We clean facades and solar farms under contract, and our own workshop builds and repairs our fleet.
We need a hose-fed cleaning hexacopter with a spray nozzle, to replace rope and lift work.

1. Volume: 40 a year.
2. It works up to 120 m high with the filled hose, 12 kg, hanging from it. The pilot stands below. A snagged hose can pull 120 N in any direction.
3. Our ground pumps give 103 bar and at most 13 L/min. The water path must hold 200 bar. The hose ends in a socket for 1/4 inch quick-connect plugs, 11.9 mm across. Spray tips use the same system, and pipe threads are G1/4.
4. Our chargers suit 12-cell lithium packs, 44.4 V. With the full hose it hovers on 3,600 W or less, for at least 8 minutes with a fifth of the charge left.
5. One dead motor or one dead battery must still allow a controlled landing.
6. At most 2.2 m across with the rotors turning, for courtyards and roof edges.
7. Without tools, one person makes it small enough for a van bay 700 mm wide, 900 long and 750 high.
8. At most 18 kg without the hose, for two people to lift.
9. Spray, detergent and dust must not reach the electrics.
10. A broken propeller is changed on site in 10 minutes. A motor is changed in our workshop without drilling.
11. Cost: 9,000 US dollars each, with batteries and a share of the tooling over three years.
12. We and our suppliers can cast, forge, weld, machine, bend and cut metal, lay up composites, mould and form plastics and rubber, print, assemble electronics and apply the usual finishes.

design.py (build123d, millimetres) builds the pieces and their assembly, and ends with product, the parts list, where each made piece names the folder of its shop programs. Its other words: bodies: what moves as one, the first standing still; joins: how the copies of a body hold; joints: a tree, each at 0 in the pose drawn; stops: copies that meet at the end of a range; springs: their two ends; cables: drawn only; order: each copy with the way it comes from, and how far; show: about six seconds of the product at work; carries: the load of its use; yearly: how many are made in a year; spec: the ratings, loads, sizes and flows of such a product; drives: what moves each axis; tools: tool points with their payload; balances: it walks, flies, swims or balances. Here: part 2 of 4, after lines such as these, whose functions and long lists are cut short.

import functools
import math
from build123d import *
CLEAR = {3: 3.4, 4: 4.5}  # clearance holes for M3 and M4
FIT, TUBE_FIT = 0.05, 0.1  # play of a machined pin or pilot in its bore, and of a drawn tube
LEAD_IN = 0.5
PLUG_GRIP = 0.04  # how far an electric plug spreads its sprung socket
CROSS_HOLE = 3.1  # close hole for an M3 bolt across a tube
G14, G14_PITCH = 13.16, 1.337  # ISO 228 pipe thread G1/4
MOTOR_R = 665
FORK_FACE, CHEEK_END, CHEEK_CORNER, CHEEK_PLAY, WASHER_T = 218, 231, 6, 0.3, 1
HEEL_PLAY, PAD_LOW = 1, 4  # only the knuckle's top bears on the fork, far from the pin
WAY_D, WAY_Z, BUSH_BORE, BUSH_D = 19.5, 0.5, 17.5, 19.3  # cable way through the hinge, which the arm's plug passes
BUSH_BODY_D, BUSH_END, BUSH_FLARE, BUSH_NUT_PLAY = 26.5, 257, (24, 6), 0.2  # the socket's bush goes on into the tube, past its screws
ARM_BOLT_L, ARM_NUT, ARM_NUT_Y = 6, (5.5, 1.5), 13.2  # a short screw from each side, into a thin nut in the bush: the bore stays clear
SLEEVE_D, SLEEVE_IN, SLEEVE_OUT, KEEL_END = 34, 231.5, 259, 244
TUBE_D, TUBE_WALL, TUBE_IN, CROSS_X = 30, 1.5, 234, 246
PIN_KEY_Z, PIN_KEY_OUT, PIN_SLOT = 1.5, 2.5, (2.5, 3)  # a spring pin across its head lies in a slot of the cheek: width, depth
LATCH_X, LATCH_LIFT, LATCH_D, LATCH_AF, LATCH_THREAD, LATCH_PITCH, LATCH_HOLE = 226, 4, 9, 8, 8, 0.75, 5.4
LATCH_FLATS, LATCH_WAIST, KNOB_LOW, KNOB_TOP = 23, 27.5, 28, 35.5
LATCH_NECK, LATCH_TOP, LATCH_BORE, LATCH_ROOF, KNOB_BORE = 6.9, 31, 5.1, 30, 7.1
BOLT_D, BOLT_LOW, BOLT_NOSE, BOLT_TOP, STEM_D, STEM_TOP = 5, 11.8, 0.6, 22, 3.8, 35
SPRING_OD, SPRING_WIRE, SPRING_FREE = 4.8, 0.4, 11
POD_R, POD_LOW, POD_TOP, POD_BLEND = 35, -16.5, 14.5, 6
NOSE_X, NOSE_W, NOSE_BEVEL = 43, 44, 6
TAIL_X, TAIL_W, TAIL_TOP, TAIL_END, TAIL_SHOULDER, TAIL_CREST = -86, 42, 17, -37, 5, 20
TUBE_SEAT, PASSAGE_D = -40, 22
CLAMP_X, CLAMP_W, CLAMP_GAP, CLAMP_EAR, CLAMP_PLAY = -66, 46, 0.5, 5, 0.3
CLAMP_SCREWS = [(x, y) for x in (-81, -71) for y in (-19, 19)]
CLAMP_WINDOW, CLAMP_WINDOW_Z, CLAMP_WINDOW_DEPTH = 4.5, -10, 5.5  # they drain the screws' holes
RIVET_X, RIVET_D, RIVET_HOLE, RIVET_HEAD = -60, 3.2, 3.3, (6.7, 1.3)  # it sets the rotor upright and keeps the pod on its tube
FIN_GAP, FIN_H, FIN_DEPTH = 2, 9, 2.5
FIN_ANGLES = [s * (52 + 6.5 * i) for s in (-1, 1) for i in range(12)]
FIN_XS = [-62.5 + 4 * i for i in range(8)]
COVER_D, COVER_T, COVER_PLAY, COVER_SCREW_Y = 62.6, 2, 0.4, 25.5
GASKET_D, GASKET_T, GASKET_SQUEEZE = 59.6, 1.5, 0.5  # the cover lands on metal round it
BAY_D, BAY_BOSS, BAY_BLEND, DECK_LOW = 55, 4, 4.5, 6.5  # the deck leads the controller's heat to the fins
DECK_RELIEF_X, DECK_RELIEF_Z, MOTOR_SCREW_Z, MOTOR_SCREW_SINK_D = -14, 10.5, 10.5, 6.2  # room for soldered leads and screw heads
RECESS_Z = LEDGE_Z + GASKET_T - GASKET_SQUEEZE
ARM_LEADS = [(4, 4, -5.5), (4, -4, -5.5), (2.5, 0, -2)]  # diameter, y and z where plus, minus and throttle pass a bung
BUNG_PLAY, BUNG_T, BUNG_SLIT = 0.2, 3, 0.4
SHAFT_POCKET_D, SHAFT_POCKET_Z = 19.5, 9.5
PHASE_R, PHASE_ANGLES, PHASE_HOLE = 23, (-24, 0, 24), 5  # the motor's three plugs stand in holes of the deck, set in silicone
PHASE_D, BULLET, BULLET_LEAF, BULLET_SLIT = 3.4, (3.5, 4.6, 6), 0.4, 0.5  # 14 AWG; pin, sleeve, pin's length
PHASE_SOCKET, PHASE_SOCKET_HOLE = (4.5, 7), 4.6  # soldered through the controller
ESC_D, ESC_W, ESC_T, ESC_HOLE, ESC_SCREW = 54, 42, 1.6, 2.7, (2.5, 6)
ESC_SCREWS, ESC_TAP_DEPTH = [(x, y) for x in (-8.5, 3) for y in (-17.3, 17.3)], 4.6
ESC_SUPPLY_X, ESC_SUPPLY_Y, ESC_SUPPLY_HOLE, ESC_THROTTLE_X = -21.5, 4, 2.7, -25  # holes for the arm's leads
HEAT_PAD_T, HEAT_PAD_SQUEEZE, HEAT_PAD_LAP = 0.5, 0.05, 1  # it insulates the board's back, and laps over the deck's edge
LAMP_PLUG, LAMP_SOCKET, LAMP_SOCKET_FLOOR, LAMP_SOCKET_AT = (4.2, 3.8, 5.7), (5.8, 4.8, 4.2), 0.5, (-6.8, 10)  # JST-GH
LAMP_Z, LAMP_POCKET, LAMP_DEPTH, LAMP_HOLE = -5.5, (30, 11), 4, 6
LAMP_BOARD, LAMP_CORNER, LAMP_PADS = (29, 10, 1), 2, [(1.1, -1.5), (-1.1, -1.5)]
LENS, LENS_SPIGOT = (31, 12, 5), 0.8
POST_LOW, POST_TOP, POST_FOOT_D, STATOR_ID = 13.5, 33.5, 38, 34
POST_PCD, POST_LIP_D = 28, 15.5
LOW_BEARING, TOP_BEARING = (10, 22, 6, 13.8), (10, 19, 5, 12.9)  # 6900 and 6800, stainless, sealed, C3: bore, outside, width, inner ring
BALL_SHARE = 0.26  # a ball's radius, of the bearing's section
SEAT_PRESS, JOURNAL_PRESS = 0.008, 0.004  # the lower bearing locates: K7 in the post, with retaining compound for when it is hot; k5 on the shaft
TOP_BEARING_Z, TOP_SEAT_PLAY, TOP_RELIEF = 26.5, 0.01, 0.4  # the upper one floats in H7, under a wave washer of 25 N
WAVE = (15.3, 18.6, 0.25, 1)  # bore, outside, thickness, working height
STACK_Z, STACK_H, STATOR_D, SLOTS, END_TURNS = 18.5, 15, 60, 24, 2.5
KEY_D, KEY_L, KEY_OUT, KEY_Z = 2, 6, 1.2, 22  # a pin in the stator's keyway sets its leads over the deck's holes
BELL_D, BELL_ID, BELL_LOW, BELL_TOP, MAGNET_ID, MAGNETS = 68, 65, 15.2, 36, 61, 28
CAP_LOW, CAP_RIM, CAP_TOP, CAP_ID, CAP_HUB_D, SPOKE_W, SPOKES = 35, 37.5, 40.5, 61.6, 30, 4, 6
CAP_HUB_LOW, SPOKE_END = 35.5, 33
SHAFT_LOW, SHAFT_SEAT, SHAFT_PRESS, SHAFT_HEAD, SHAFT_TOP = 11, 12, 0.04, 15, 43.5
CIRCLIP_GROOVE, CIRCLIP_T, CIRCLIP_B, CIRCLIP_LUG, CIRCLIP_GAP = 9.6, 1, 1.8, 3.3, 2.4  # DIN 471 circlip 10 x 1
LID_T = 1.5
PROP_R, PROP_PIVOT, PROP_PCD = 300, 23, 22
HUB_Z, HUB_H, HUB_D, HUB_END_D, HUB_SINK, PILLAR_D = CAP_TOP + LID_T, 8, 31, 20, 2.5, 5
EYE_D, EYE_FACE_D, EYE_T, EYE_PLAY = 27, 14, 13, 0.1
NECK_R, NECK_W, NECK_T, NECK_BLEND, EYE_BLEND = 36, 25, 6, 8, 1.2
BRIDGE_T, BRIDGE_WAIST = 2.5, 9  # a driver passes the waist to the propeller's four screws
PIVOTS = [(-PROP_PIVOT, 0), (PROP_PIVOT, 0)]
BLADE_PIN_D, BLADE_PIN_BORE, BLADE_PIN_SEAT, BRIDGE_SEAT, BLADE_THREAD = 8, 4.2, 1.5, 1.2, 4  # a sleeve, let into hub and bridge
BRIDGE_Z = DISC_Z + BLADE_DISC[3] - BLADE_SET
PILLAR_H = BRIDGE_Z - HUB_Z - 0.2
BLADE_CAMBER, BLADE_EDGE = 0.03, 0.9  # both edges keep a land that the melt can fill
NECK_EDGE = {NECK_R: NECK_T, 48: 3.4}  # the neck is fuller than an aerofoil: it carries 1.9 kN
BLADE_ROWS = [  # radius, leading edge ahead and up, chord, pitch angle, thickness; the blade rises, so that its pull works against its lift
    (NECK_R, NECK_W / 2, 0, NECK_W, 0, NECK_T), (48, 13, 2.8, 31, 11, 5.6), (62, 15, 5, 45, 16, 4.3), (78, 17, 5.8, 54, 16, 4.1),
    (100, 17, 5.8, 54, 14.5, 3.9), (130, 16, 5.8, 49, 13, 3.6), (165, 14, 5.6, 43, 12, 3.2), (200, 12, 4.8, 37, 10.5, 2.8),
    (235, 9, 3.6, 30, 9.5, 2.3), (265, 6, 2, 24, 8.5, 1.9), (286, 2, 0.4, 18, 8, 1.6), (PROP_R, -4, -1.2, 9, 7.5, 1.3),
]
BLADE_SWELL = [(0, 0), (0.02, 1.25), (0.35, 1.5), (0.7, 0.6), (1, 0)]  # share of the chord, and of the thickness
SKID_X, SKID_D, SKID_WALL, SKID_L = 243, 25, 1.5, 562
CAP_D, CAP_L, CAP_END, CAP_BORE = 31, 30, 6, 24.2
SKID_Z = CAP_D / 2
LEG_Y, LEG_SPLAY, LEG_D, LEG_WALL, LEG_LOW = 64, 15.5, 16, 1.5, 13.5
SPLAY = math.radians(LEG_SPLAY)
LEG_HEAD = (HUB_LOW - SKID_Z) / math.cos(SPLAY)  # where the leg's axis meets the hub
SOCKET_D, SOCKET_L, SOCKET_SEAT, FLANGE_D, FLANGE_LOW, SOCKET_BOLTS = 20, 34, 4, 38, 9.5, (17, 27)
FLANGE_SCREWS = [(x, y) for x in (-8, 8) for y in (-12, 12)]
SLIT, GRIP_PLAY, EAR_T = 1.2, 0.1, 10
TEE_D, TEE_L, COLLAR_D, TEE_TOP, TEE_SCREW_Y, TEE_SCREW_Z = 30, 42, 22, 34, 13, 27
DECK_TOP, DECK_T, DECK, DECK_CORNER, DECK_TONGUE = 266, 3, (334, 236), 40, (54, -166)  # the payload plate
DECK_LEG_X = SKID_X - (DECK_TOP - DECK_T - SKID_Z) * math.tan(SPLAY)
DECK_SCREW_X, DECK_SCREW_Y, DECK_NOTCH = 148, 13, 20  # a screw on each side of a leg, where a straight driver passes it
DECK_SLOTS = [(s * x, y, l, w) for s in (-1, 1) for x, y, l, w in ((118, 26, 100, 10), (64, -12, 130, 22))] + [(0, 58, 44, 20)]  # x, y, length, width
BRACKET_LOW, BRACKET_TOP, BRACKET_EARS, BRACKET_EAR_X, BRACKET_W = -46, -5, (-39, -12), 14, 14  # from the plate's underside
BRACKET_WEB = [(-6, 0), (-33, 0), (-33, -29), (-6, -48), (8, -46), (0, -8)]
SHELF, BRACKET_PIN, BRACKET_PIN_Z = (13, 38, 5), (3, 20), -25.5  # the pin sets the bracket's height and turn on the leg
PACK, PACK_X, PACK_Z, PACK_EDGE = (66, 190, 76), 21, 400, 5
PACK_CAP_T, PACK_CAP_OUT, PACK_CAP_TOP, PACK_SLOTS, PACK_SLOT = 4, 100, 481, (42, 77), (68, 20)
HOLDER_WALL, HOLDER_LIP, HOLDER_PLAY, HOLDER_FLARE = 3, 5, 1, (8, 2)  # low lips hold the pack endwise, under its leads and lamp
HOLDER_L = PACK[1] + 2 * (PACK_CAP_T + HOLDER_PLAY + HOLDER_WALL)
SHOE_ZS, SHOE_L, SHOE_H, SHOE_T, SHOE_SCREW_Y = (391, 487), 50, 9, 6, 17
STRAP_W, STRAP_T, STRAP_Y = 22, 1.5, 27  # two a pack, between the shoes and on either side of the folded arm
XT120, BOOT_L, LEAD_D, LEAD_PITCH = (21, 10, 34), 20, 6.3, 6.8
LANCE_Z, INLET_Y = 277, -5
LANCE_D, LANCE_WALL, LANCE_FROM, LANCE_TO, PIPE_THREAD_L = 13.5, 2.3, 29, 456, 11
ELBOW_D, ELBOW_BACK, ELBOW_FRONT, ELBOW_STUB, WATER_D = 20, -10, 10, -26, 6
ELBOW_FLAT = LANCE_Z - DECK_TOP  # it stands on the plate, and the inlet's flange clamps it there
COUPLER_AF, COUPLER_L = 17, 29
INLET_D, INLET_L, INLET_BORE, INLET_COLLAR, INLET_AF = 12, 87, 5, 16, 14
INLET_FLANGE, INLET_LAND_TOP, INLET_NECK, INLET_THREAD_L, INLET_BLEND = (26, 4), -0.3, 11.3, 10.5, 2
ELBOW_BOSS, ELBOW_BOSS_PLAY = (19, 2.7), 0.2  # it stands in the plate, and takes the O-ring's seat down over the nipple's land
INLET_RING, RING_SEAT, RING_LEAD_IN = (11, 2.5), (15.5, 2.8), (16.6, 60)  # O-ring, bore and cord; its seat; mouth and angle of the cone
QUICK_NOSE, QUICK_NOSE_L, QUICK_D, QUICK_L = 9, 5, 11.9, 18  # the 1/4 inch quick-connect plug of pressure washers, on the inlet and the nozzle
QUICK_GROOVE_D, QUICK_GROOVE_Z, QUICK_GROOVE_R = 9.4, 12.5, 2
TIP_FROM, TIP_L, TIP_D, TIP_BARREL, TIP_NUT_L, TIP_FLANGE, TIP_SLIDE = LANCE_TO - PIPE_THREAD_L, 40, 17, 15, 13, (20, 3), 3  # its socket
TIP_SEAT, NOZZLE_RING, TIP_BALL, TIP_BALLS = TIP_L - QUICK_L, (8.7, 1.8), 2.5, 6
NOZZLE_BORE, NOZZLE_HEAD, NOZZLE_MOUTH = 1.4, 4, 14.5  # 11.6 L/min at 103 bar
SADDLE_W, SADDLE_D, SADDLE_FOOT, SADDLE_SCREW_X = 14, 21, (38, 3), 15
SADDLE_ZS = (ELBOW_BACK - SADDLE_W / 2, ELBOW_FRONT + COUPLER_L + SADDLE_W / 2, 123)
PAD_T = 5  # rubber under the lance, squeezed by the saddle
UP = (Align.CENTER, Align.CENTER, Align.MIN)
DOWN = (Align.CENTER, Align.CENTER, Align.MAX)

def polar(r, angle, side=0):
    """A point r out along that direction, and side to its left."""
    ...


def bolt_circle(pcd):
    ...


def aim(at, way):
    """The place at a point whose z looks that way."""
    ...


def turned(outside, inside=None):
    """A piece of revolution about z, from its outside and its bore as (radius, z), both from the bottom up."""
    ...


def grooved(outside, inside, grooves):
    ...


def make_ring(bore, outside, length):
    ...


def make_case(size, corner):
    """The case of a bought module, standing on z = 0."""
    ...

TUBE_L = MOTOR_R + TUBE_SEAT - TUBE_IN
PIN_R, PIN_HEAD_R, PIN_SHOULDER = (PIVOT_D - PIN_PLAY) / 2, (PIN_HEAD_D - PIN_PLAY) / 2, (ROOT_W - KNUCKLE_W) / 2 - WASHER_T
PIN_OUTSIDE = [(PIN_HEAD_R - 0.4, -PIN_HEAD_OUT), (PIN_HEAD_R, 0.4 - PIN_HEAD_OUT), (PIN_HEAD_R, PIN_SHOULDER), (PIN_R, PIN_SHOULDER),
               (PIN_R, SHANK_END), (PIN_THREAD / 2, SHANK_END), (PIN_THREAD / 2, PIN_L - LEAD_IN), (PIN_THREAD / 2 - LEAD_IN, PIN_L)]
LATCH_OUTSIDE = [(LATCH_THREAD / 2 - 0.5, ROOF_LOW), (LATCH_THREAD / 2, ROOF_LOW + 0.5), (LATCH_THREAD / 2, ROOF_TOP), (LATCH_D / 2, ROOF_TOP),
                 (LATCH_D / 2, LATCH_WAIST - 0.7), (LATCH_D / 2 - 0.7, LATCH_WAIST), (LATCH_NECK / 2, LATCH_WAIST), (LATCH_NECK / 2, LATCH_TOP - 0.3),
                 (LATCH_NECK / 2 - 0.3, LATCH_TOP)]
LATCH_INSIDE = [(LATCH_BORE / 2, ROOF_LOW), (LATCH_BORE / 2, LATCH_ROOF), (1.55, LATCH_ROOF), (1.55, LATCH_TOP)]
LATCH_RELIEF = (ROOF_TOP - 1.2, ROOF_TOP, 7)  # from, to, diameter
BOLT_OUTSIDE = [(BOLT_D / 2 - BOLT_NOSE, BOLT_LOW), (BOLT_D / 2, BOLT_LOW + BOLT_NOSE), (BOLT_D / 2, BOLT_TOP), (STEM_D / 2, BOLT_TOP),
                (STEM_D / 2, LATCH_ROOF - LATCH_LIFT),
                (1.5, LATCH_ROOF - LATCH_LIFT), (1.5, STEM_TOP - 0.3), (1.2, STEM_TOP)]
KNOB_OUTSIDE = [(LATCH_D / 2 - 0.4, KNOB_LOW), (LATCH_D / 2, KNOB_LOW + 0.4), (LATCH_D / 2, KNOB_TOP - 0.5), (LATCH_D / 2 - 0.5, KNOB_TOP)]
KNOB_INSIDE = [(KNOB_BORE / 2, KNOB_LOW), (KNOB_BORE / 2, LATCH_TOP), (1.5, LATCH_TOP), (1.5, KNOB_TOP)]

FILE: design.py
def make_socket_bush():
    """Lines the knuckle's way and the tube's mouth, and keeps the nuts of the tube's screws away from the leads."""
    heel, (af, t), (mouth, flare) = FORK_FACE + HEEL_PLAY, ARM_NUT, BUSH_FLARE
    with BuildPart() as bush:
        with Locations(aim((TUBE_IN, 0, 0), (1, 0, 0))):
            Cylinder(BUSH_BODY_D / 2, BUSH_END - TUBE_IN, align=UP)
        chamfer(bush.edges().sort_by(Axis.X)[-1], LEAD_IN)
        with Locations(aim((heel, 0, WAY_Z), (1, 0, 0))):
            Cylinder(BUSH_D / 2, TUBE_IN - heel, align=UP)
            Hole(BUSH_BORE / 2)
        for x, z, d in ((BUSH_END - flare, WAY_Z, BUSH_BORE), (BUSH_END, 0, mouth)):
            with BuildSketch(Plane.YZ.offset(x)), Locations((0, z)):
                Circle(d / 2)
        loft(mode=Mode.SUBTRACT)
        fillet(bush.faces().sort_by(Axis.X)[0].inner_wires().edges(), 0.6)
        for s in (-1, 1):
            with BuildSketch(Plane((CROSS_X, s * (ARM_NUT_Y - t), 0), x_dir=(1, 0, 0), z_dir=(0, s, 0))):
                RegularPolygon((af + BUSH_NUT_PLAY) / 2, 6, major_radius=False)
            extrude(amount=2 * t, mode=Mode.SUBTRACT)
            with Locations(aim((CROSS_X, s * SLEEVE_D / 2, 0), (0, s, 0))):
                Hole(CLEAR[3] / 2, ARM_BOLT_L + 0.7)
    return bush.part


def make_hinge_pin():
    """Its keyed head slides in the left cheek, so that the springs on its shank squeeze the knuckle between its two friction washers."""
    with BuildPart() as pin:
        add(turned(PIN_OUTSIDE))
        with Locations(aim((0, PIN_HEAD_R, PIN_KEY_Z), (0, 1, 0))):
            Hole(KEY_D / 2, KEY_L - PIN_KEY_OUT)
    return pin.part


def make_latch_body():
    low, top, d = LATCH_RELIEF
    with BuildPart() as body:
        add(turned(LATCH_OUTSIDE, LATCH_INSIDE))
        with Locations((0, 0, low)):
            add(make_ring(d, 2 * LATCH_D, top - low), mode=Mode.SUBTRACT)
        with Locations(*[(0, s * (LATCH_AF + LATCH_D) / 2, LATCH_FLATS) for s in (-1, 1)]):
            Box(LATCH_D, LATCH_D, LATCH_D, align=UP, mode=Mode.SUBTRACT)  # spanner flats
    return body.part


def make_latch_bolt():
    return turned(BOLT_OUTSIDE)


def make_latch_knob():
    return turned(KNOB_OUTSIDE, KNOB_INSIDE)


def make_latch_spring():
    return make_ring(SPRING_OD - 2 * SPRING_WIRE, SPRING_OD, LATCH_ROOF - BOLT_TOP)


def make_arm_tube():
    with BuildPart() as tube:
        add(make_ring(TUBE_D - 2 * TUBE_WALL, TUBE_D, TUBE_L))
        with Locations(aim((0, 0, CROSS_X - TUBE_IN), (0, 1, 0))):
            Hole(CROSS_HOLE / 2)
        with Locations(aim((-TUBE_D / 2, 0, MOTOR_R + RIVET_X - TUBE_IN), (-1, 0, 0))):
            Hole(RIVET_HOLE / 2, TUBE_D / 2)
    return tube.part


# ---------------------------------------------------------------- pod and motor

COVER_SCREWS = [(0, -COVER_SCREW_Y), (0, COVER_SCREW_Y)]
FIN_SLOTS = [(polar(POD_R - FIN_DEPTH + FIN_GAP / 2, a), a) for a in FIN_ANGLES] + [((x, s * (TAIL_W / 2 - FIN_DEPTH + FIN_GAP / 2)), s * 90)
                                                                                    for s in (-1, 1) for x in FIN_XS]
LOW_SEAT_TOP, TOP_SEAT_TOP = POST_LOW + LOW_BEARING[2], TOP_BEARING_Z + TOP_BEARING[2]
POST_OUTSIDE = [(POST_FOOT_D / 2 - 0.3, POST_LOW), (POST_FOOT_D / 2, POST_LOW + 0.3), (POST_FOOT_D / 2, STACK_Z), ((STATOR_ID - FIT) / 2, STACK_Z),
                ((STATOR_ID - FIT) / 2, POST_TOP - LEAD_IN), ((STATOR_ID - FIT) / 2 - LEAD_IN, POST_TOP)]
LOW_SEAT_R, TOP_SEAT_R, JOURNAL_R = (LOW_BEARING[1] - SEAT_PRESS) / 2, (TOP_BEARING[1] + TOP_SEAT_PLAY) / 2, (LOW_BEARING[0] + JOURNAL_PRESS) / 2
RELIEF_R, POST_LIP_Z = (TOP_BEARING[1] + TOP_RELIEF) / 2, TOP_SEAT_TOP + WAVE[3]
POST_INSIDE = [(LOW_SEAT_R + 0.3, POST_LOW), (LOW_SEAT_R, POST_LOW + 0.3), (LOW_SEAT_R, LOW_SEAT_TOP), (RELIEF_R, LOW_SEAT_TOP),
               (RELIEF_R, TOP_BEARING_Z - 1), (TOP_SEAT_R, TOP_BEARING_Z - 0.4), (TOP_SEAT_R, POST_LIP_Z), (POST_LIP_D / 2, POST_LIP_Z),
               (POST_LIP_D / 2, POST_TOP)]
CLAMP_WINDOWS = [aim((x, math.copysign(CLAMP_W / 2, y), CLAMP_WINDOW_Z), (0, y, 0)) for x, y in CLAMP_SCREWS]
PHASES = [polar(PHASE_R, a) for a in PHASE_ANGLES]
ESC_SUPPLY = [(ESC_SUPPLY_X, -ESC_SUPPLY_Y), (ESC_SUPPLY_X, ESC_SUPPLY_Y)]  # plus, minus
SEAT_R = (SHAFT_SEAT + SHAFT_PRESS) / 2
SHAFT_OUTSIDE = [(JOURNAL_R - 0.4, SHAFT_LOW), (JOURNAL_R, SHAFT_LOW + 0.4), (JOURNAL_R, TOP_SEAT_TOP), (SHAFT_SEAT / 2 - 0.2, TOP_SEAT_TOP),
                 (SEAT_R, TOP_SEAT_TOP + 0.8), (SEAT_R, CAP_TOP), (SHAFT_HEAD / 2, CAP_TOP),
                 (SHAFT_HEAD / 2, SHAFT_TOP - LEAD_IN), (SHAFT_HEAD / 2 - LEAD_IN, SHAFT_TOP)]
SHAFT_GROOVE = (POST_LOW - CIRCLIP_T - 0.1, POST_LOW)
SPACER = (LOW_BEARING[0] + 0.1, 12.8, TOP_BEARING_Z - LOW_SEAT_TOP)


def bay_outline():
    """The controller's bay, with the two bosses for the cover's screws."""
    with BuildSketch() as bay:
        Circle(BAY_D / 2)
        with Locations(*COVER_SCREWS):
            Circle(BAY_BOSS, mode=Mode.SUBTRACT)
        fillet(bay.vertices().filter_by(lambda v: 1 < abs(v.X) < 2 * BAY_BOSS), BAY_BLEND)
    return bay.sketch


def relief_outline():
    """The rear of the bay, where the deck stands back from the leads that are soldered through the controller."""
    with BuildSketch() as relief:
        Circle(ESC_D / 2)
        with Locations((DECK_RELIEF_X, 0)):
            Rectangle(BAY_D, BAY_D, align=(Align.MIN, Align.CENTER), mode=Mode.SUBTRACT)
        fillet(relief.vertices().group_by(Axis.X)[-1], BAY_BLEND)
    return relief.sketch


def make_pod_body():
    with BuildPart() as pod:
        with BuildSketch(Plane.XY.offset(POD_LOW)) as plan:
            Circle(POD_R)
            Rectangle(NOSE_X, NOSE_W, align=(Align.MIN, Align.CENTER))
            Rectangle(-TAIL_X, TAIL_W, align=(Align.MAX, Align.CENTER))
            fillet(plan.vertices().filter_by(lambda v: abs(v.X) < POD_R), POD_BLEND)
            with Locations((TAIL_X, 0)):
                RectangleRounded(CLAMP_X - TAIL_X, CLAMP_W, 1.5, align=(Align.MIN, Align.CENTER))
        extrude(amount=TAIL_TOP - POD_LOW)
        with Locations((TAIL_END, 0, POD_TOP)):
            Box(4 * POD_R, 4 * POD_R, POD_R, align=(Align.MIN, Align.CENTER, Align.MIN), mode=Mode.SUBTRACT)
        chamfer(pod.edges().filter_by(Axis.Y).group_by(Axis.X)[-1].sort_by(Axis.Z)[-1], NOSE_BEVEL)
        with BuildSketch(Plane.YZ.offset(TAIL_END)):  # facets of the tube sleeve
            for s in (-1, 1):
                Polygon(*[(s * y, z) for y, z in ((TAIL_CREST / 2, TAIL_TOP), (TAIL_W / 2, TAIL_SHOULDER), (POD_R, TAIL_SHOULDER),
                                                  (POD_R, TAIL_TOP))][::s], align=None)
        extrude(amount=TAIL_X - TAIL_END, mode=Mode.SUBTRACT)
        with Locations((CLAMP_X, 0, -CLAMP_GAP)):
            Box(POD_R, 2 * POD_R, POD_R, align=(Align.MAX, Align.CENTER, Align.MIN), mode=Mode.SUBTRACT)
        with Locations(aim((TAIL_X, 0, 0), (-1, 0, 0))):
            CounterSinkHole((TUBE_D + TUBE_FIT) / 2, TUBE_D / 2 + LEAD_IN, TUBE_SEAT - TAIL_X, 90)
            Hole(PASSAGE_D / 2, -TAIL_X - BAY_D / 2 + 4)
        with Locations((0, 0, POD_LOW)):
            Cylinder((COVER_D + COVER_PLAY) / 2, COVER_T, align=UP, mode=Mode.SUBTRACT)
            Cylinder((GASKET_D + COVER_PLAY) / 2, RECESS_Z - POD_LOW, align=UP, mode=Mode.SUBTRACT)
        extrude(Pos(0, 0, RECESS_Z) * bay_outline(), amount=DECK_LOW - RECESS_Z, mode=Mode.SUBTRACT)
        extrude(Pos(0, 0, DECK_LOW) * relief_outline(), amount=DECK_RELIEF_Z - DECK_LOW, mode=Mode.SUBTRACT)
        with BuildSketch(Plane.XY.offset(POD_LOW)):  # cooling fins
            for at, angle in FIN_SLOTS:
                with Locations(Pos(*at) * Rot(0, 0, angle) * Pos(FIN_DEPTH, 0)):
                    SlotCenterToCenter(2 * FIN_DEPTH, FIN_GAP)
        extrude(amount=FIN_H, mode=Mode.SUBTRACT)
        with Locations((0, 0, POD_TOP)):
            CounterBoreHole(SHAFT_POCKET_D / 2, (POST_FOOT_D + FIT) / 2, POD_TOP - POST_LOW, POD_TOP - SHAFT_POCKET_Z)
            with Locations(*PHASES):
                Hole(PHASE_HOLE / 2, POD_TOP)
        with Locations(*[aim((x, y, DECK_LOW), (0, 0, -1)) for x, y in bolt_circle(POST_PCD)]):
            CounterBoreHole(CLEAR[3] / 2, MOTOR_SCREW_SINK_D / 2, MOTOR_SCREW_Z - DECK_LOW, POD_TOP - DECK_LOW)
        with Locations(*[(x, y, DECK_LOW) for x, y in ESC_SCREWS]):
            Cylinder(ESC_SCREW[0] / 2, ESC_TAP_DEPTH + 0.7, align=UP, mode=Mode.SUBTRACT)
        with Locations((RIVET_X, 0, TAIL_TOP)):
            Hole(RIVET_HOLE / 2, TAIL_TOP)
        with Locations(*CLAMP_WINDOWS):
            Hole(CLAMP_WINDOW / 2, CLAMP_WINDOW_DEPTH)
        with Locations(*[(x, y, RECESS_Z) for x, y in COVER_SCREWS]):
            Cylinder(1.5, 8, align=UP, mode=Mode.SUBTRACT)
        with Locations(*[(x, y, -CLAMP_GAP) for x, y in CLAMP_SCREWS]):
            Hole(1.5, 9)
        with BuildSketch(Plane.YZ.offset(NOSE_X)), Locations((0, LAMP_Z)):
            RectangleRounded(*LAMP_POCKET, LAMP_CORNER)
        extrude(amount=-LAMP_DEPTH, mode=Mode.SUBTRACT)
        with Locations(aim((NOSE_X, 0, LAMP_Z), (1, 0, 0))):
            Hole(LAMP_HOLE / 2, NOSE_X - BAY_D / 2 + 2)
    return pod.part


def make_pod_clamp():
    with BuildPart() as clamp:
        with BuildSketch(Plane.YZ.offset(TAIL_X)) as arch:
            half = [(CLAMP_W / 2, CLAMP_GAP), (CLAMP_W / 2, CLAMP_EAR), (TAIL_W / 2, TAIL_SHOULDER), (TAIL_CREST / 2, TAIL_TOP)]
            Polygon(*half, *[(-y, z) for y, z in half[::-1]], align=None)
            fillet(arch.vertices().filter_by(lambda v: abs(abs(v.X) - TAIL_W / 2) < 0.01), 4)
            Circle((TUBE_D + TUBE_FIT) / 2, mode=Mode.SUBTRACT)
        extrude(amount=CLAMP_X - TAIL_X - CLAMP_PLAY)
        with Locations(*[(x, y, CLAMP_EAR) for x, y in CLAMP_SCREWS]):
            CounterBoreHole(CLEAR[3] / 2, 3, 0.5, CLAMP_EAR)
            Cylinder(3, TAIL_TOP, align=UP, mode=Mode.SUBTRACT)
    return clamp.part


def make_pod_cover():
    with BuildPart() as cover:
        Cylinder(COVER_D / 2, COVER_T, align=UP)
        with Locations(*COVER_SCREWS):
            Hole(CLEAR[3] / 2)
    return cover.part


def make_pod_gasket():
    with BuildPart() as gasket:
        Cylinder(GASKET_D / 2, GASKET_T, align=UP)
        extrude(bay_outline(), amount=GASKET_T, mode=Mode.SUBTRACT)
        with Locations(*COVER_SCREWS):
            Hole(CLEAR[3] / 2)
    return gasket.part


def make_cable_bung():
    """Slit to go round an arm's leads, and set in silicone: one shuts the arm off from the pod's bay, and one from the hub."""
    with BuildPart() as bung:
        with BuildSketch():
            Circle((PASSAGE_D - BUNG_PLAY) / 2)
            for d, y, z in ARM_LEADS:
                with Locations((y, z)):
                    Circle((d + BUNG_PLAY) / 2, mode=Mode.SUBTRACT)
                    Rectangle(BUNG_SLIT, PASSAGE_D, align=(Align.CENTER, Align.MAX if y else Align.MIN), mode=Mode.SUBTRACT)
        extrude(amount=BUNG_T)
    return bung.part

def controller_outline():
    """Round like the bay, with two flats that pass its bosses."""
    with BuildSketch() as outline:
        Circle(ESC_D / 2)
        Rectangle(2 * ESC_D, ESC_W, mode=Mode.INTERSECT)
    return outline.sketch


def make_speed_controller():
    """The bare board. It goes up on to the motor's plugs once the motor is screwed on."""
    with BuildPart() as controller:
        extrude(controller_outline(), amount=ESC_T)
        for points, d in ((ESC_SCREWS, ESC_HOLE), (PHASES, PHASE_SOCKET_HOLE), (ESC_SUPPLY, ESC_SUPPLY_HOLE)):
            with Locations(*points):
                Hole(d / 2)
    return controller.part


def make_heat_pad():
    with BuildPart() as pad:
        extrude(controller_outline(), amount=HEAT_PAD_T)
        split(bisect_by=Plane.YZ.offset(DECK_RELIEF_X - HEAT_PAD_LAP))
        for points, d in ((ESC_SCREWS, ESC_HOLE), (PHASES, BULLET[1])):
            with Locations(*points):
                Hole(d / 2)
    return pad.part


def make_phase_socket():
    d, length = PHASE_SOCKET
    with BuildPart() as socket:
        Cylinder(d / 2, length, align=UP)
        with Locations(aim((0, 0, 0), (0, 0, -1))):
            CounterSinkHole((BULLET[0] - PLUG_GRIP) / 2, BULLET[0] / 2 + 0.3, BULLET[2] + LEAD_IN, 90)
    return socket.part


def make_lamp_socket():
    with BuildPart() as socket:
        Box(*LAMP_SOCKET, align=UP)
        with Locations((0, 0, LAMP_SOCKET_FLOOR)):
            Box(LAMP_PLUG[0] - PLUG_GRIP, LAMP_PLUG[1] - PLUG_GRIP, LAMP_PLUG[2], align=UP, mode=Mode.SUBTRACT)
    return socket.part


def make_phase_plug():
    """A bullet plug: a cup for the lead, and a hollow pin that is slit into four sprung leaves."""
    pin, sleeve, length = BULLET
    with BuildPart() as plug:
        add(turned([(pin / 2 - 0.2, -length), (pin / 2, LEAD_IN - length), (pin / 2, 0), (sleeve / 2, 0), (sleeve / 2, length)]))
        with Locations((0, 0, length)):
            Hole(PHASE_D / 2, length - BULLET_LEAF)
        Cylinder(pin / 2 - BULLET_LEAF, length, align=DOWN, mode=Mode.SUBTRACT)
        with PolarLocations(0, 2, angular_range=180):
            Box(sleeve, BULLET_SLIT, length, align=DOWN, mode=Mode.SUBTRACT)
    return plug.part


def make_lamp_board():
    return make_case(LAMP_BOARD, LAMP_CORNER)


def make_lens():
    with BuildPart() as lens:
        add(make_case(LENS, 4.5))
        fillet(lens.faces().sort_by(Axis.Z)[-1].edges(), 4)
        with BuildSketch():
            RectangleRounded(LAMP_POCKET[0] - 0.4, LAMP_POCKET[1] - 0.4, LAMP_CORNER)
        extrude(amount=-LENS_SPIGOT)
    return lens.part


def make_stator_post():
    with BuildPart() as post:
        add(turned(POST_OUTSIDE, POST_INSIDE))
        with Locations(*[(x, y, POST_LOW) for x, y in bolt_circle(POST_PCD)]):
            Cylinder(1.5, 9, align=UP, mode=Mode.SUBTRACT)
        with Locations(aim((STATOR_ID / 2, 0, KEY_Z), (1, 0, 0))):
            Hole(KEY_D / 2, KEY_L - KEY_OUT)
    return post.part


def make_stator():
    """Laminated ring with its wound teeth."""
    with BuildPart() as stator:
        with BuildSketch(Plane.XY.offset(STACK_Z)):
            Circle(STATOR_D / 2)
            with PolarLocations(STATOR_D / 2, SLOTS, 180 / SLOTS):
                Rectangle(STATOR_D / 3.2, 1, mode=Mode.SUBTRACT)
            Circle(STATOR_ID / 2, mode=Mode.SUBTRACT)
            with Locations((STATOR_ID / 2, 0)):
                Rectangle(2 * KEY_OUT + 0.6, KEY_D + 0.1, mode=Mode.SUBTRACT)
        extrude(amount=STACK_H)
        with Locations((0, 0, STACK_Z + STACK_H / 2)), PolarLocations(STATOR_D / 2 - 5.2, SLOTS):
            Box(7.4, 4.2, STACK_H + 2 * END_TURNS)
    return stator.part


def make_magnet_ring():
    with BuildPart() as ring:
        with BuildSketch(Plane.XY.offset(STACK_Z)):
            Circle(BELL_ID / 2 + 0.5)
            Circle(MAGNET_ID / 2, mode=Mode.SUBTRACT)
            with PolarLocations(MAGNET_ID / 2, MAGNETS):
                Rectangle(BELL_ID - MAGNET_ID - 0.4, 1.2, mode=Mode.SUBTRACT)
        extrude(amount=STACK_H)
        with Locations((0, 0, BELL_LOW)):
            add(make_ring(BELL_ID, BELL_D, BELL_TOP - BELL_LOW))
    return ring.part


def make_bell_cap():
    """Rim, hub and six spokes, which are the vanes of the motor's fan."""
    with BuildPart() as cap:
        with Locations((0, 0, CAP_LOW)):
            add(make_ring(CAP_ID, BELL_ID - FIT, BELL_TOP - CAP_LOW))
        with Locations((0, 0, BELL_TOP)):
            add(make_ring(CAP_ID, BELL_D, CAP_RIM + 0.5 - BELL_TOP))
        with Locations((0, 0, CAP_HUB_LOW)):
            Cylinder(CAP_HUB_D / 2, CAP_TOP - CAP_HUB_LOW, align=UP)
        with BuildSketch(Plane.XY.offset(CAP_RIM)):
            with PolarLocations(0, SPOKES // 2, angular_range=180):
                SlotOverall(2 * SPOKE_END, SPOKE_W)
        extrude(amount=CAP_TOP - CAP_RIM)
        with Locations((0, 0, CAP_TOP)):
            CounterSinkHole(SHAFT_SEAT / 2, SHAFT_SEAT / 2 + 0.3, None, 90)
            with Locations(*bolt_circle(PROP_PCD)):
                Hole(1.5)
    return cap.part


def make_motor_shaft():
    with BuildPart() as shaft:
        add(turned(SHAFT_OUTSIDE))
        with Locations((0, 0, SHAFT_GROOVE[0])):
            add(make_ring(CIRCLIP_GROOVE, SHAFT_HEAD, SHAFT_GROOVE[1] - SHAFT_GROOVE[0]), mode=Mode.SUBTRACT)
    return shaft.part


def make_bearing_spacer():
    return make_ring(*SPACER)


def make_fan_lid():
    with BuildPart() as lid:
        add(make_ring(SHAFT_HEAD + 0.3, BELL_D, LID_T))
        with Locations(*bolt_circle(PROP_PCD)):
            Hole(CLEAR[3] / 2)
        with Locations(*PIVOTS):
            Hole(BLADE_THREAD / 2 + 1)  # room for the tips of the blades' screws
    return lid.part


# ---------------------------------------------------------------- propeller

PILOT_DEPTH = SHAFT_TOP - HUB_Z + 0.15  # its floor keeps the shaft's head down on the cap
SLEEVE_Z = HUB_Z + HUB_H - BLADE_PIN_SEAT
SLEEVE_L, SLEEVE_R = BRIDGE_Z + BRIDGE_SEAT - SLEEVE_Z, (BLADE_PIN_D - FIT) / 2
SLEEVE_OUTSIDE = [(SLEEVE_R - 0.3, 0), (SLEEVE_R, 0.3), (SLEEVE_R, SLEEVE_L - 0.3), (SLEEVE_R - 0.3, SLEEVE_L)]


def make_prop_hub():
    with BuildPart() as hub:
        with BuildSketch() as plan:
            SlotCenterToCenter(2 * PROP_PIVOT, HUB_END_D)
            Circle(HUB_D / 2)
            fillet(plan.vertices().filter_by(lambda v: 1 < abs(v.X) < HUB_D / 2), 5)
        extrude(amount=HUB_H)
        Cylinder(PILLAR_D / 2, PILLAR_H, align=UP)
        Cylinder((SHAFT_HEAD + FIT) / 2, PILOT_DEPTH, align=UP, mode=Mode.SUBTRACT)
        with Locations((0, 0, HUB_H)):
            with Locations(*bolt_circle(PROP_PCD)):
                CounterBoreHole(CLEAR[3] / 2, 3, HUB_SINK)
            with Locations(*PIVOTS):
                CounterBoreHole(BLADE_THREAD / 2, BLADE_PIN_D / 2, BLADE_PIN_SEAT)
    return hub.part


def make_blade_sleeve():
    """The blade turns on it. Its screw clamps it between hub and bridge, whose seats take the blade's pull in double shear."""
    return turned(SLEEVE_OUTSIDE, [(BLADE_PIN_BORE / 2, 0), (BLADE_PIN_BORE / 2, SLEEVE_L)])


def make_prop_bridge():
    with BuildPart() as bridge:
        with BuildSketch() as plan:
            Rectangle(2 * PROP_PIVOT, BRIDGE_WAIST)
            with Locations(*PIVOTS):
                Circle(HUB_END_D / 2)
            fillet(plan.vertices().filter_by(lambda v: abs(abs(v.Y) - BRIDGE_WAIST / 2) < 0.01), 4)
        extrude(amount=BRIDGE_T)
        with Locations(*[aim((x, y, 0), (0, 0, -1)) for x, y in PIVOTS]):
            CounterBoreHole(CLEAR[BLADE_THREAD] / 2, BLADE_PIN_D / 2, BRIDGE_SEAT)
    return bridge.part


def blade_line(radius, ahead, up, chord, pitch, thick, side):
    """Control points of a section's back (side 1), face (-1) or camber line (0), from the leading edge."""
    points, edge = [], NECK_EDGE.get(radius, BLADE_EDGE)
    for t, swell in BLADE_SWELL:
        camber = 5 * BLADE_CAMBER * chord * t * (1 - t) * min(pitch / 6, 1)
        half = (edge + swell * (thick - edge)) / 2
        points.append(Vector(radius - PROP_PIVOT, ahead - t * chord, up - t * chord * math.tan(math.radians(pitch)) + camber + side * half))
    return points


def blade_section(*row):
    """A cambered section across x, with a narrow land at both edges."""
    back, face = blade_line(*row, 1), blade_line(*row, -1)
    return Wire([Edge.make_bezier(*back), Edge.make_line(back[-1], face[-1]), Edge.make_bezier(*face[::-1]), Edge.make_line(face[0], back[0])])


@functools.cache
def make_blade_ccw(bore=BLADE_PIN_D + EYE_PLAY):
    with BuildPart() as blade:
        with BuildSketch() as root:
            Circle(EYE_D / 2)
            Rectangle(NECK_R - PROP_PIVOT, NECK_W, align=(Align.MIN, Align.CENTER))
            fillet(root.vertices().filter_by(lambda v: 0 < v.X < NECK_W / 2), NECK_BLEND)
        extrude(amount=NECK_T / 2, both=True)
        Cylinder(EYE_FACE_D / 2, EYE_T)
        fillet(blade.edges(Select.NEW), EYE_BLEND)
        add(Solid.make_loft([blade_section(*row) for row in BLADE_ROWS]))
        Hole(bore / 2)
    return blade.part


def make_blade_cw(bore=BLADE_PIN_D + EYE_PLAY):
    with BuildPart() as blade:
        add(mirror(make_blade_ccw(bore), Plane.XZ, mode=Mode.PRIVATE))
    return blade.part


# ---------------------------------------------------------------- landing gear and batteries

LEG_L = LEG_HEAD - SOCKET_SEAT - LEG_LOW
LEG_PIN_Z = (DECK_TOP - DECK_T - SKID_Z) / math.cos(SPLAY) + BRACKET_PIN_Z - LEG_LOW
FLANGE_HIGH = math.ceil(FLANGE_D / 2 * math.tan(SPLAY))
SOCKET_OUTSIDE = [(SOCKET_D / 2 - LEAD_IN, -SOCKET_L), (SOCKET_D / 2, -SOCKET_L + LEAD_IN), (SOCKET_D / 2, -FLANGE_LOW), (FLANGE_D / 2, -FLANGE_LOW),
                  (FLANGE_D / 2, FLANGE_HIGH)]
SOCKET_INSIDE = [((LEG_D + TUBE_FIT) / 2 + LEAD_IN, -SOCKET_L), ((LEG_D + TUBE_FIT) / 2, -SOCKET_L + LEAD_IN), ((LEG_D + TUBE_FIT) / 2, -SOCKET_SEAT),
                 (6.5, -SOCKET_SEAT), (6.5, FLANGE_HIGH)]
FLANGE_FACE = Rot(0, LEG_SPLAY, 0)


def make_leg_socket():
    """Turned about the leg's axis; the flange is faced off level with the hub."""
    with BuildPart() as socket:
        add(turned(SOCKET_OUTSIDE, SOCKET_INSIDE))
        split(bisect_by=Plane(FLANGE_FACE), keep=Keep.BOTTOM)
        with Locations(FLANGE_FACE), Locations(*FLANGE_SCREWS):
            Hole(1.5, 14)
        with Locations(*[aim((0, 0, -z), (1, 0, 0)) for z in SOCKET_BOLTS]):
            Hole(CROSS_HOLE / 2)
    return socket.part


def make_leg():
    with BuildPart() as leg:
        add(make_ring(LEG_D - 2 * LEG_WALL, LEG_D, LEG_L))
        with Locations(*[aim((0, 0, LEG_L + SOCKET_SEAT - z), (1, 0, 0)) for z in SOCKET_BOLTS]):
            Hole(CROSS_HOLE / 2)
        with Locations(aim((0, 0, LEG_PIN_Z), (0, 1, 0))):
            Hole(BRACKET_PIN[0] / 2)
    return leg.part


def make_skid():
    return make_ring(SKID_D - 2 * SKID_WALL, SKID_D, SKID_L)


def make_skid_cap():
    with BuildPart() as cap:
        add(turned([(CAP_D / 2 - 2, -CAP_END), (CAP_D / 2 - 1.5, 0), (CAP_D / 2, 1), (CAP_D / 2, CAP_L - CAP_END - 2),
                    (CAP_D / 2 - 1.5, CAP_L - CAP_END)],
                   [(1.5, -CAP_END), (1.5, 0), (CAP_BORE / 2, 0), (CAP_BORE / 2, CAP_L - CAP_END)]))
        fillet(cap.faces().sort_by(Axis.Z)[0].outer_wire().edges(), 4)
    return cap.part


def make_skid_tee():
    """One slit runs through collar and sleeve, so that two screws grip both tubes."""
    with BuildPart() as tee:
        Cylinder(TEE_D / 2, TEE_L, rotation=(90, 0, 0))
        Cylinder(COLLAR_D / 2, TEE_TOP, align=UP)
        fillet(tee.edges().filter_by(GeomType.BSPLINE), 4)
        with BuildSketch(Plane.YZ), Locations((0, TEE_SCREW_Z)):
            RectangleRounded(2 * TEE_SCREW_Y + 9, 2 * (TEE_TOP - TEE_SCREW_Z) - 1, 4)
        extrude(amount=EAR_T / 2, both=True)
        Cylinder((SKID_D + GRIP_PLAY) / 2, TEE_L, rotation=(90, 0, 0), mode=Mode.SUBTRACT)
        with Locations((0, 0, TEE_TOP)):
            CounterSinkHole((LEG_D + GRIP_PLAY) / 2, LEG_D / 2 + LEAD_IN, TEE_TOP - LEG_LOW, 90)
        Box(SLIT, TEE_L, TEE_TOP, align=UP, mode=Mode.SUBTRACT)
        with Locations(*[aim((0, s * TEE_SCREW_Y, TEE_SCREW_Z), (1, 0, 0)) for s in (-1, 1)]):
            Hole(CLEAR[3] / 2)
    return tee.part


ALONG_LEG = Rot(0, -LEG_SPLAY, 0)


def make_plate_bracket():
    """A slit collar on the leg, with a level shelf; the origin lies on the leg's axis, at the plate's underside."""
    with BuildPart() as bracket:
        with BuildSketch(Plane.XZ):
            Polygon(*BRACKET_WEB, align=None)
            with Locations((-14, -17)):
                SlotOverall(20, 5, rotation=90, mode=Mode.SUBTRACT)
            with Locations((-6, -31)):
                Circle(1.6, mode=Mode.SUBTRACT)
        extrude(amount=BRACKET_W / 2, both=True)
        with Locations(ALONG_LEG):
            with Locations((0, 0, BRACKET_LOW)):
                Cylinder(COLLAR_D / 2, BRACKET_TOP - BRACKET_LOW, align=UP)
            with Locations(*[(BRACKET_EAR_X, 0, z) for z in BRACKET_EARS]):
                Cylinder(4.5, EAR_T, rotation=(90, 0, 0))
                Box(BRACKET_EAR_X, EAR_T, 9, align=(Align.MAX, Align.CENTER, Align.CENTER))
                Cylinder(CLEAR[3] / 2, 2 * COLLAR_D, rotation=(90, 0, 0), mode=Mode.SUBTRACT)
            Cylinder((LEG_D + GRIP_PLAY) / 2, 120, mode=Mode.SUBTRACT)
            Box(2 * COLLAR_D, SLIT, 120, align=(Align.MIN, Align.CENTER, Align.CENTER), mode=Mode.SUBTRACT)
            with Locations(aim((0, 0, BRACKET_PIN_Z), (0, 1, 0))):
                Hole(BRACKET_PIN[0] / 2)
        with Locations((DECK_SCREW_X - DECK_LEG_X, 0, -SHELF[2])):
            add(make_case(SHELF, 4))
            with Locations((0, -DECK_SCREW_Y), (0, DECK_SCREW_Y)):
                Hole(CLEAR[4] / 2)
    return bracket.part


DECK_SCREWS = [(s * DECK_SCREW_X, t * LEG_Y + u * DECK_SCREW_Y) for s in (1, -1) for t in (-1, 1) for u in (-1, 1)]
SADDLE_SCREWS = [(s * SADDLE_SCREW_X, INLET_Y - z) for z in SADDLE_ZS for s in (-1, 1)]


def make_payload_plate():
    with BuildPart() as plate:
        with BuildSketch() as outline:
            RectangleRounded(*DECK, DECK_CORNER)
            width, end = DECK_TONGUE
            Polygon((-width / 2, end), (width / 2, end), (width / 2 + 16, -DECK[1] / 2 + 1), (-width / 2 - 16, -DECK[1] / 2 + 1), align=None)
            fillet(outline.vertices().filter_by(lambda v: abs(v.X) < width), 14)
            with Locations(*[(s * (DECK_LEG_X + DECK_NOTCH / 2 - 1), t * LEG_Y) for s in (-1, 1) for t in (-1, 1)]):
                SlotCenterToCenter(DECK_NOTCH, DECK_NOTCH, mode=Mode.SUBTRACT)
            for x, y, length, w in DECK_SLOTS:
                with Locations((x, y)):
                    SlotOverall(length, w, rotation=90, mode=Mode.SUBTRACT)
        extrude(amount=DECK_T)
        with Locations(*DECK_SCREWS):
            Hole(CLEAR[4] / 2)
        with Locations(*SADDLE_SCREWS):
            Hole(CLEAR[3] / 2)
        with Locations((0, INLET_Y)):
            Hole((ELBOW_BOSS[0] + ELBOW_BOSS_PLAY) / 2)
    return plate.part


HOLDER_BACK, HOLDER_LOW = PACK_X - HOLDER_WALL, PACK_Z - HOLDER_WALL
HOLDER_MIDDLE = sum(SHOE_ZS) / 2
SHOES = [(y, z) for y in (-LEG_Y, LEG_Y) for z in SHOE_ZS]


def make_battery_holder():
    """Back and floor, with a flared lip at each end and four half collars for the legs."""
    corner = (Align.MIN, Align.CENTER, Align.MIN)
    middle, mouth, inside = HOLDER_MIDDLE, PACK_X + PACK[0], HOLDER_L / 2 - HOLDER_WALL
    with BuildPart() as holder:
        with Locations((HOLDER_BACK, 0, HOLDER_LOW)):
            Box(HOLDER_WALL, HOLDER_L, PACK[2] + HOLDER_WALL, align=corner)
            Box(PACK[0] + HOLDER_WALL, HOLDER_L, HOLDER_WALL, align=corner)
        for s in (-1, 1):
            with Locations((PACK_X, s * (inside + HOLDER_WALL / 2), PACK_Z)):
                Box(HOLDER_LIP, HOLDER_WALL, PACK[2], align=corner)
            with BuildSketch(Plane.XY.offset(PACK_Z)):
                lip = [(PACK_X, inside), (mouth - HOLDER_FLARE[0], inside), (mouth, inside + HOLDER_FLARE[1]), (mouth, HOLDER_L / 2),
                       (PACK_X, HOLDER_L / 2)]
                Polygon(*[(x, s * y) for x, y in lip][::s], align=None)
            extrude(amount=HOLDER_LIP)
        for y, z in SHOES:
            with BuildSketch(Plane.YZ.offset(SLIT / 2)), Locations((y, z + math.copysign(4, middle - z))):
                RectangleRounded(SHOE_L, SHOE_H + 10, 3)
            extrude(amount=HOLDER_BACK - SLIT / 2)
            with Locations(*[aim((HOLDER_BACK, y + s * SHOE_SCREW_Y, z), (1, 0, 0)) for s in (-1, 1)]):
                Hole(CLEAR[3] / 2)
        with Locations((0, -LEG_Y, middle), (0, LEG_Y, middle)):
            Cylinder((LEG_D + GRIP_PLAY) / 2, HOLDER_L, mode=Mode.SUBTRACT)
        with BuildSketch(Plane.YZ.offset(HOLDER_BACK)), Locations((-52, middle), (52, middle)):
            RectangleRounded(68, 42, 8)
        extrude(amount=HOLDER_WALL, mode=Mode.SUBTRACT)
        with BuildSketch(Plane.XY.offset(HOLDER_LOW)), Locations(*[(PACK_X + PACK[0] / 2, y) for y in (-52, 52)]):
            RectangleRounded(40, 68, 8)
        extrude(amount=HOLDER_WALL, mode=Mode.SUBTRACT)
    return holder.part


def make_leg_clamp():
    with BuildPart() as clamp:
        with BuildSketch() as plan:
            Circle(COLLAR_D / 2)
            RectangleRounded(2 * SHOE_T, SHOE_L, 2)
            fillet(plan.vertices().filter_by(lambda v: 1 < abs(v.Y) < COLLAR_D / 2), 4.5)
            with Locations((-SLIT / 2, 0)):
                Rectangle(SHOE_L, 2 * SHOE_L, align=(Align.MIN, Align.CENTER), mode=Mode.SUBTRACT)
            Circle((LEG_D + TUBE_FIT) / 2, mode=Mode.SUBTRACT)
        extrude(amount=SHOE_H / 2, both=True)
        with Locations(*[aim((0, s * SHOE_SCREW_Y, 0), (1, 0, 0)) for s in (-1, 1)]):
            Hole(1.5)
    return clamp.part


def make_pack():
    with BuildPart() as pack:
        Box(*PACK, align=(Align.MIN, Align.CENTER, Align.MIN))
        fillet(pack.edges(), PACK_EDGE)
    return pack.part


def make_pack_cap():
    """Bonded on each end of a pack, it guards the cells. The lamp and leads stand in its slots, and come out with it."""
    with BuildPart() as cap:
        with BuildSketch(Plane.XZ) as plate:
            with Locations((PACK_X, PACK_Z)):
                Rectangle(PACK_CAP_OUT - PACK_X, PACK_CAP_TOP - PACK_Z, align=Align.MIN)
            fillet(plate.vertices().group_by(Axis.X)[-1], 9)
            with Locations(*[(x, HOLDER_MIDDLE) for x in PACK_SLOTS]):
                SlotOverall(*PACK_SLOT, rotation=90, mode=Mode.SUBTRACT)
        extrude(amount=PACK_CAP_T / 2, both=True)
    return cap.part


def make_pack_lamp():
    with BuildPart() as lamp:
        Cylinder(4, 4, align=UP)
        fillet(lamp.edges().sort_by(Axis.Z)[-1], 2)
    return lamp.part


def make_strap():
    with BuildPart() as strap:
        for grow, mode in ((STRAP_T, Mode.ADD), (0, Mode.SUBTRACT)):
            with BuildSketch(Plane.XZ) as loop:
                with Locations((HOLDER_BACK - grow, HOLDER_LOW - grow)):
                    Rectangle(PACK[0] + HOLDER_WALL + 2 * grow, PACK[2] + HOLDER_WALL + 2 * grow, align=Align.MIN)
                fillet(loop.vertices().group_by(Axis.X)[-1].sort_by(Axis.Y)[-1], PACK_EDGE + grow)
            extrude(amount=STRAP_W / 2, both=True, mode=mode)
        with Locations((PACK_X + PACK[0] + STRAP_T, 0, PACK_Z + PACK[2] - 16)):
            Box(3, STRAP_W + 6, 6, align=(Align.MIN, Align.CENTER, Align.CENTER))  # buckle
    return strap.part


def make_plug():
    """An XT120 plug and socket, mated."""
    w, t, l = XT120
    with BuildPart() as plug:
        with BuildSketch() as section:
            Rectangle(w, t)
            chamfer(section.vertices().group_by(Axis.X)[0], 2.5)
        extrude(amount=l / 2, both=True)
        with Locations(*[(0, s * t / 2, z) for s in (-1, 1) for z in (-l / 4, l / 4)]):
            Box(w - 9, 1, l / 4, mode=Mode.SUBTRACT)  # finger grips
    return plug.part


def make_boot():
    with BuildPart() as boot:
        for z, w, t in ((0, XT120[0], XT120[1]), (BOOT_L / 2, XT120[0] - 2, XT120[1]), (BOOT_L, 16, 9)):
            with BuildSketch(Plane.XY.offset(z)):
                RectangleRounded(w, t, 3)
        loft()
        with BuildSketch():
            SlotCenterToCenter(LEAD_PITCH, LEAD_D + 0.4)
        extrude(amount=BOOT_L, mode=Mode.SUBTRACT)
    return boot.part


# ---------------------------------------------------------------- water

ELBOW_END = ELBOW_FRONT + PIPE_THREAD_L
ELBOW_OUTSIDE = [(LANCE_D / 2 - LEAD_IN, ELBOW_STUB), (LANCE_D / 2, ELBOW_STUB + LEAD_IN), (LANCE_D / 2, ELBOW_BACK), (ELBOW_D / 2, ELBOW_BACK),
                 (ELBOW_D / 2, ELBOW_FRONT), (G14 / 2, ELBOW_FRONT), (G14 / 2, ELBOW_END - 1), (G14 / 2 - 1, ELBOW_END)]
ELBOW_RELIEF = (ELBOW_FRONT, ELBOW_FRONT + 2.5, 11.2)
PORT_DRILL, PORT_DEPTH, PORT_THREAD_L = 11.8, 15.5, 13
LANCE_L = LANCE_TO - LANCE_FROM
LANCE_OUTSIDE = [(G14 / 2 - 1, 0), (G14 / 2, 1), (G14 / 2, PIPE_THREAD_L + 2), (LANCE_D / 2, PIPE_THREAD_L + 2.5),
                 (LANCE_D / 2, LANCE_L - PIPE_THREAD_L - 2.5), (G14 / 2, LANCE_L - PIPE_THREAD_L - 2), (G14 / 2, LANCE_L - 1), (G14 / 2 - 1, LANCE_L)]
QUICK_PLUG = [(QUICK_NOSE / 2 - 1, 0), (QUICK_NOSE / 2, 1), (QUICK_NOSE / 2, QUICK_NOSE_L), (QUICK_D / 2, QUICK_NOSE_L + 1.5), (QUICK_D / 2, QUICK_L)]
COLLAR_LOW, COLLAR_TOP, FLANGE_UNDER = QUICK_L - INLET_L, QUICK_L + 12 - INLET_L, -DECK_T - INLET_FLANGE[1]
INLET_LOWER = [*[(r, z - INLET_L) for r, z in QUICK_PLUG], (INLET_COLLAR / 2 - 1.5, COLLAR_LOW), (INLET_COLLAR / 2, COLLAR_LOW + 1.5),
               (INLET_COLLAR / 2, FLANGE_UNDER), (INLET_FLANGE[0] / 2, FLANGE_UNDER)]
LAND_R = (RING_SEAT[0] - FIT) / 2
INLET_UPPER = [(INLET_FLANGE[0] / 2, -DECK_T), (LAND_R, -DECK_T), (LAND_R, INLET_LAND_TOP), (G14 / 2, INLET_LAND_TOP), (G14 / 2, INLET_THREAD_L - 1),
               (G14 / 2 - 1, INLET_THREAD_L)]
INLET_GROOVES = [(COLLAR_TOP - 4, COLLAR_TOP - 2, 13), (COLLAR_TOP, FLANGE_UNDER - INLET_BLEND, INLET_D), (INLET_LAND_TOP, RING_SEAT[1], INLET_NECK)]
TIP_OUTSIDE = [(TIP_D / 2 - LEAD_IN, 0), (TIP_D / 2, LEAD_IN), (TIP_D / 2, TIP_NUT_L), (TIP_BARREL / 2, TIP_NUT_L), (TIP_BARREL / 2, TIP_L - 1),
               (TIP_D / 2, TIP_L - 1), (TIP_D / 2, TIP_L)]
TIP_INSIDE = [(G14 / 2, 0), (G14 / 2, PIPE_THREAD_L + 1), (WATER_D / 2, PIPE_THREAD_L + 1), (WATER_D / 2, TIP_SEAT), (QUICK_NOSE / 2 + FIT, TIP_SEAT),
              (QUICK_NOSE / 2 + FIT, TIP_SEAT + 1.5), (QUICK_D / 2 + FIT, TIP_SEAT + 1.5), (QUICK_D / 2 + FIT, TIP_L)]


def make_elbow():
    """Its square foot, with the inlet's port, faces -y; the blind stub behind it lies in the rear saddle."""
    with BuildPart() as elbow:
        add(grooved(ELBOW_OUTSIDE, None, [ELBOW_RELIEF]))
        with Locations((0, 0, ELBOW_BACK)):
            Box(ELBOW_D, ELBOW_FLAT, ELBOW_FRONT - ELBOW_BACK, align=(Align.CENTER, Align.MAX, Align.MIN))
        with Locations((0, 0, ELBOW_END)):
            Hole(WATER_D / 2, ELBOW_END)
        with Locations(aim((0, -ELBOW_FLAT, 0), (0, -1, 0))):
            Cylinder(ELBOW_BOSS[0] / 2, ELBOW_BOSS[1], align=UP)
            Hole(G14 / 2, PORT_THREAD_L)
            Hole(PORT_DRILL / 2, PORT_DEPTH)
            with Locations((0, 0, ELBOW_BOSS[1])):
                CounterSinkHole(RING_SEAT[0] / 2, RING_LEAD_IN[0] / 2, ELBOW_BOSS[1] + RING_SEAT[1], RING_LEAD_IN[1])
    return elbow.part


def make_inlet():
    """A bulkhead nipple, whose flange clamps the plate. Its land fills the elbow's seat behind the O-ring."""
    with BuildPart() as inlet:
        add(grooved(INLET_LOWER + INLET_UPPER, [(INLET_BORE / 2, -INLET_L), (INLET_BORE / 2, INLET_THREAD_L)], INLET_GROOVES))
        for d, z, r in ((QUICK_GROOVE_D, QUICK_GROOVE_Z - INLET_L, QUICK_GROOVE_R), (INLET_D, FLANGE_UNDER - INLET_BLEND, INLET_BLEND)):
            with Locations((0, 0, z)):
                Torus(d / 2 + r, r, mode=Mode.SUBTRACT)
        with Locations(*[(0, s * (INLET_AF + INLET_COLLAR) / 2, INLET_GROOVES[0][0] + 1) for s in (-1, 1)]):
            Box(INLET_COLLAR, INLET_COLLAR, INLET_COLLAR, align=DOWN, mode=Mode.SUBTRACT)  # spanner flats
    return inlet.part


def make_coupler():
    with BuildPart() as coupler:
        with BuildSketch():
            RegularPolygon(COUPLER_AF / 2, 6, major_radius=False)
        extrude(amount=COUPLER_L)
        Hole(G14 / 2)
    return coupler.part


def make_lance():
    bore = LANCE_D / 2 - LANCE_WALL
    return turned(LANCE_OUTSIDE, [(bore, 0), (bore, LANCE_L)])


def make_nozzle_holder():
    """The quick-connect socket's body, with the balls that its sleeve holds in the nozzle's groove; the sleeve's spring is left out"""
    with BuildPart() as holder:
        add(turned(TIP_OUTSIDE, TIP_INSIDE))
        with Locations((0, 0, TIP_SEAT + QUICK_GROOVE_Z)), PolarLocations(QUICK_GROOVE_D / 2 + FIT + TIP_BALL / 2, TIP_BALLS):
            Sphere(TIP_BALL / 2)
    return holder.part


def make_holder_sleeve():
    """Drawn back by its flange, it frees the nozzle."""
    low, top, (flange, t) = TIP_NUT_L + TIP_SLIDE, TIP_L - 1, TIP_FLANGE
    return turned([(flange / 2, low), (flange / 2, low + t), (TIP_D / 2, low + t), (TIP_D / 2, top)],
                  [(TIP_BARREL / 2 + FIT, low), (TIP_BARREL / 2 + FIT, top)])

def make_nozzle():
    """A push-in tip; it turns in the socket to aim its fan."""
    end = QUICK_L + NOZZLE_HEAD
    with BuildPart() as nozzle:
        add(turned([*QUICK_PLUG, (TIP_D / 2, QUICK_L), (TIP_D / 2, end - LEAD_IN), (TIP_D / 2 - LEAD_IN, end)],
                   [(INLET_BORE / 2, 0), (INLET_BORE / 2, QUICK_L - 6), (NOZZLE_BORE / 2, QUICK_L - 3), (NOZZLE_BORE / 2, QUICK_L - 1),
                    (NOZZLE_MOUTH / 2 - 3, QUICK_L - 1), (NOZZLE_MOUTH / 2, end)]))
        with Locations((0, 0, QUICK_GROOVE_Z)):
            Torus(QUICK_GROOVE_D / 2 + QUICK_GROOVE_R, QUICK_GROOVE_R, mode=Mode.SUBTRACT)
        with Locations((0, 0, QUICK_L - 1)):
            Box(6, 2, 1, align=DOWN, mode=Mode.SUBTRACT)  # the slot that spreads the jet
    return nozzle.part


def make_saddle():
    drop = LANCE_Z - DECK_TOP
    with BuildPart() as saddle:
        with BuildSketch():
            Circle(SADDLE_D / 2)
            Rectangle(SADDLE_D, drop, align=(Align.CENTER, Align.MAX))
            with Locations((0, -drop)):
                Rectangle(*SADDLE_FOOT, align=(Align.CENTER, Align.MIN))
            Circle((LANCE_D + TUBE_FIT) / 2, mode=Mode.SUBTRACT)
            Rectangle(LANCE_D + TUBE_FIT, drop, align=(Align.CENTER, Align.MAX), mode=Mode.SUBTRACT)
        extrude(amount=SADDLE_W / 2, both=True)
        with Locations(*[aim((s * SADDLE_SCREW_X, 0, 0), (0, 1, 0)) for s in (-1, 1)]):
            Hole(CLEAR[3] / 2)
    return saddle.part


def make_saddle_pad():
    return make_case((LANCE_D - 0.5, SADDLE_W, PAD_T), 1)


# ---------------------------------------------------------------- standard parts

def make_screw(kind, d, length):
    """ISO 4762 cap screw, ISO 7380 button screw, or a pan-head tapping screw."""
    head, high = {"cap": (1.5 * d + 1, d), "button": (1.9 * d, 0.55 * d), "pan": (5.6, 2.2)}[kind]
    crown = [(head / 2, high - 0.3), (head / 2 - 0.3, high)] if kind == "cap" else [(head / 2, 0.2 * high), (0.42 * head, 0.62 * high),
                                                                                    (0.26 * head, high)]
    with BuildPart() as screw:
        add(turned([(0.38 * d, -length), (d / 2, 0.12 * d - length), (d / 2, 0), (head / 2, 0), *crown]))
        with BuildSketch(Plane.XY.offset(high)):
            RegularPolygon((0.4 if kind == "cap" else 0.33) * d, 6, major_radius=False)
        extrude(amount=-0.6 * high, mode=Mode.SUBTRACT)
    return screw.part


def make_hexagon(af, length, d):
    with BuildPart() as piece:
        with BuildSketch():
            RegularPolygon(af / 2, 6, major_radius=False)
        extrude(amount=length)
        if d:
            Hole(d / 2)
    return piece.part


def make_lock_nut(d):
    af, body, high = {3: (5.5, 2.4, 4), 4: (7, 3.2, 5)}[d]
    with BuildPart() as nut:
        add(make_hexagon(af, body, d))
        add(make_ring(d, af - 0.4, high))
    return nut.part


def ball_track(bore, outside, width, play=0):
    with BuildPart() as track, Locations((0, 0, width / 2)):
        Torus((bore + outside) / 4, BALL_SHARE * (outside - bore) / 2 + play)
    return track.part
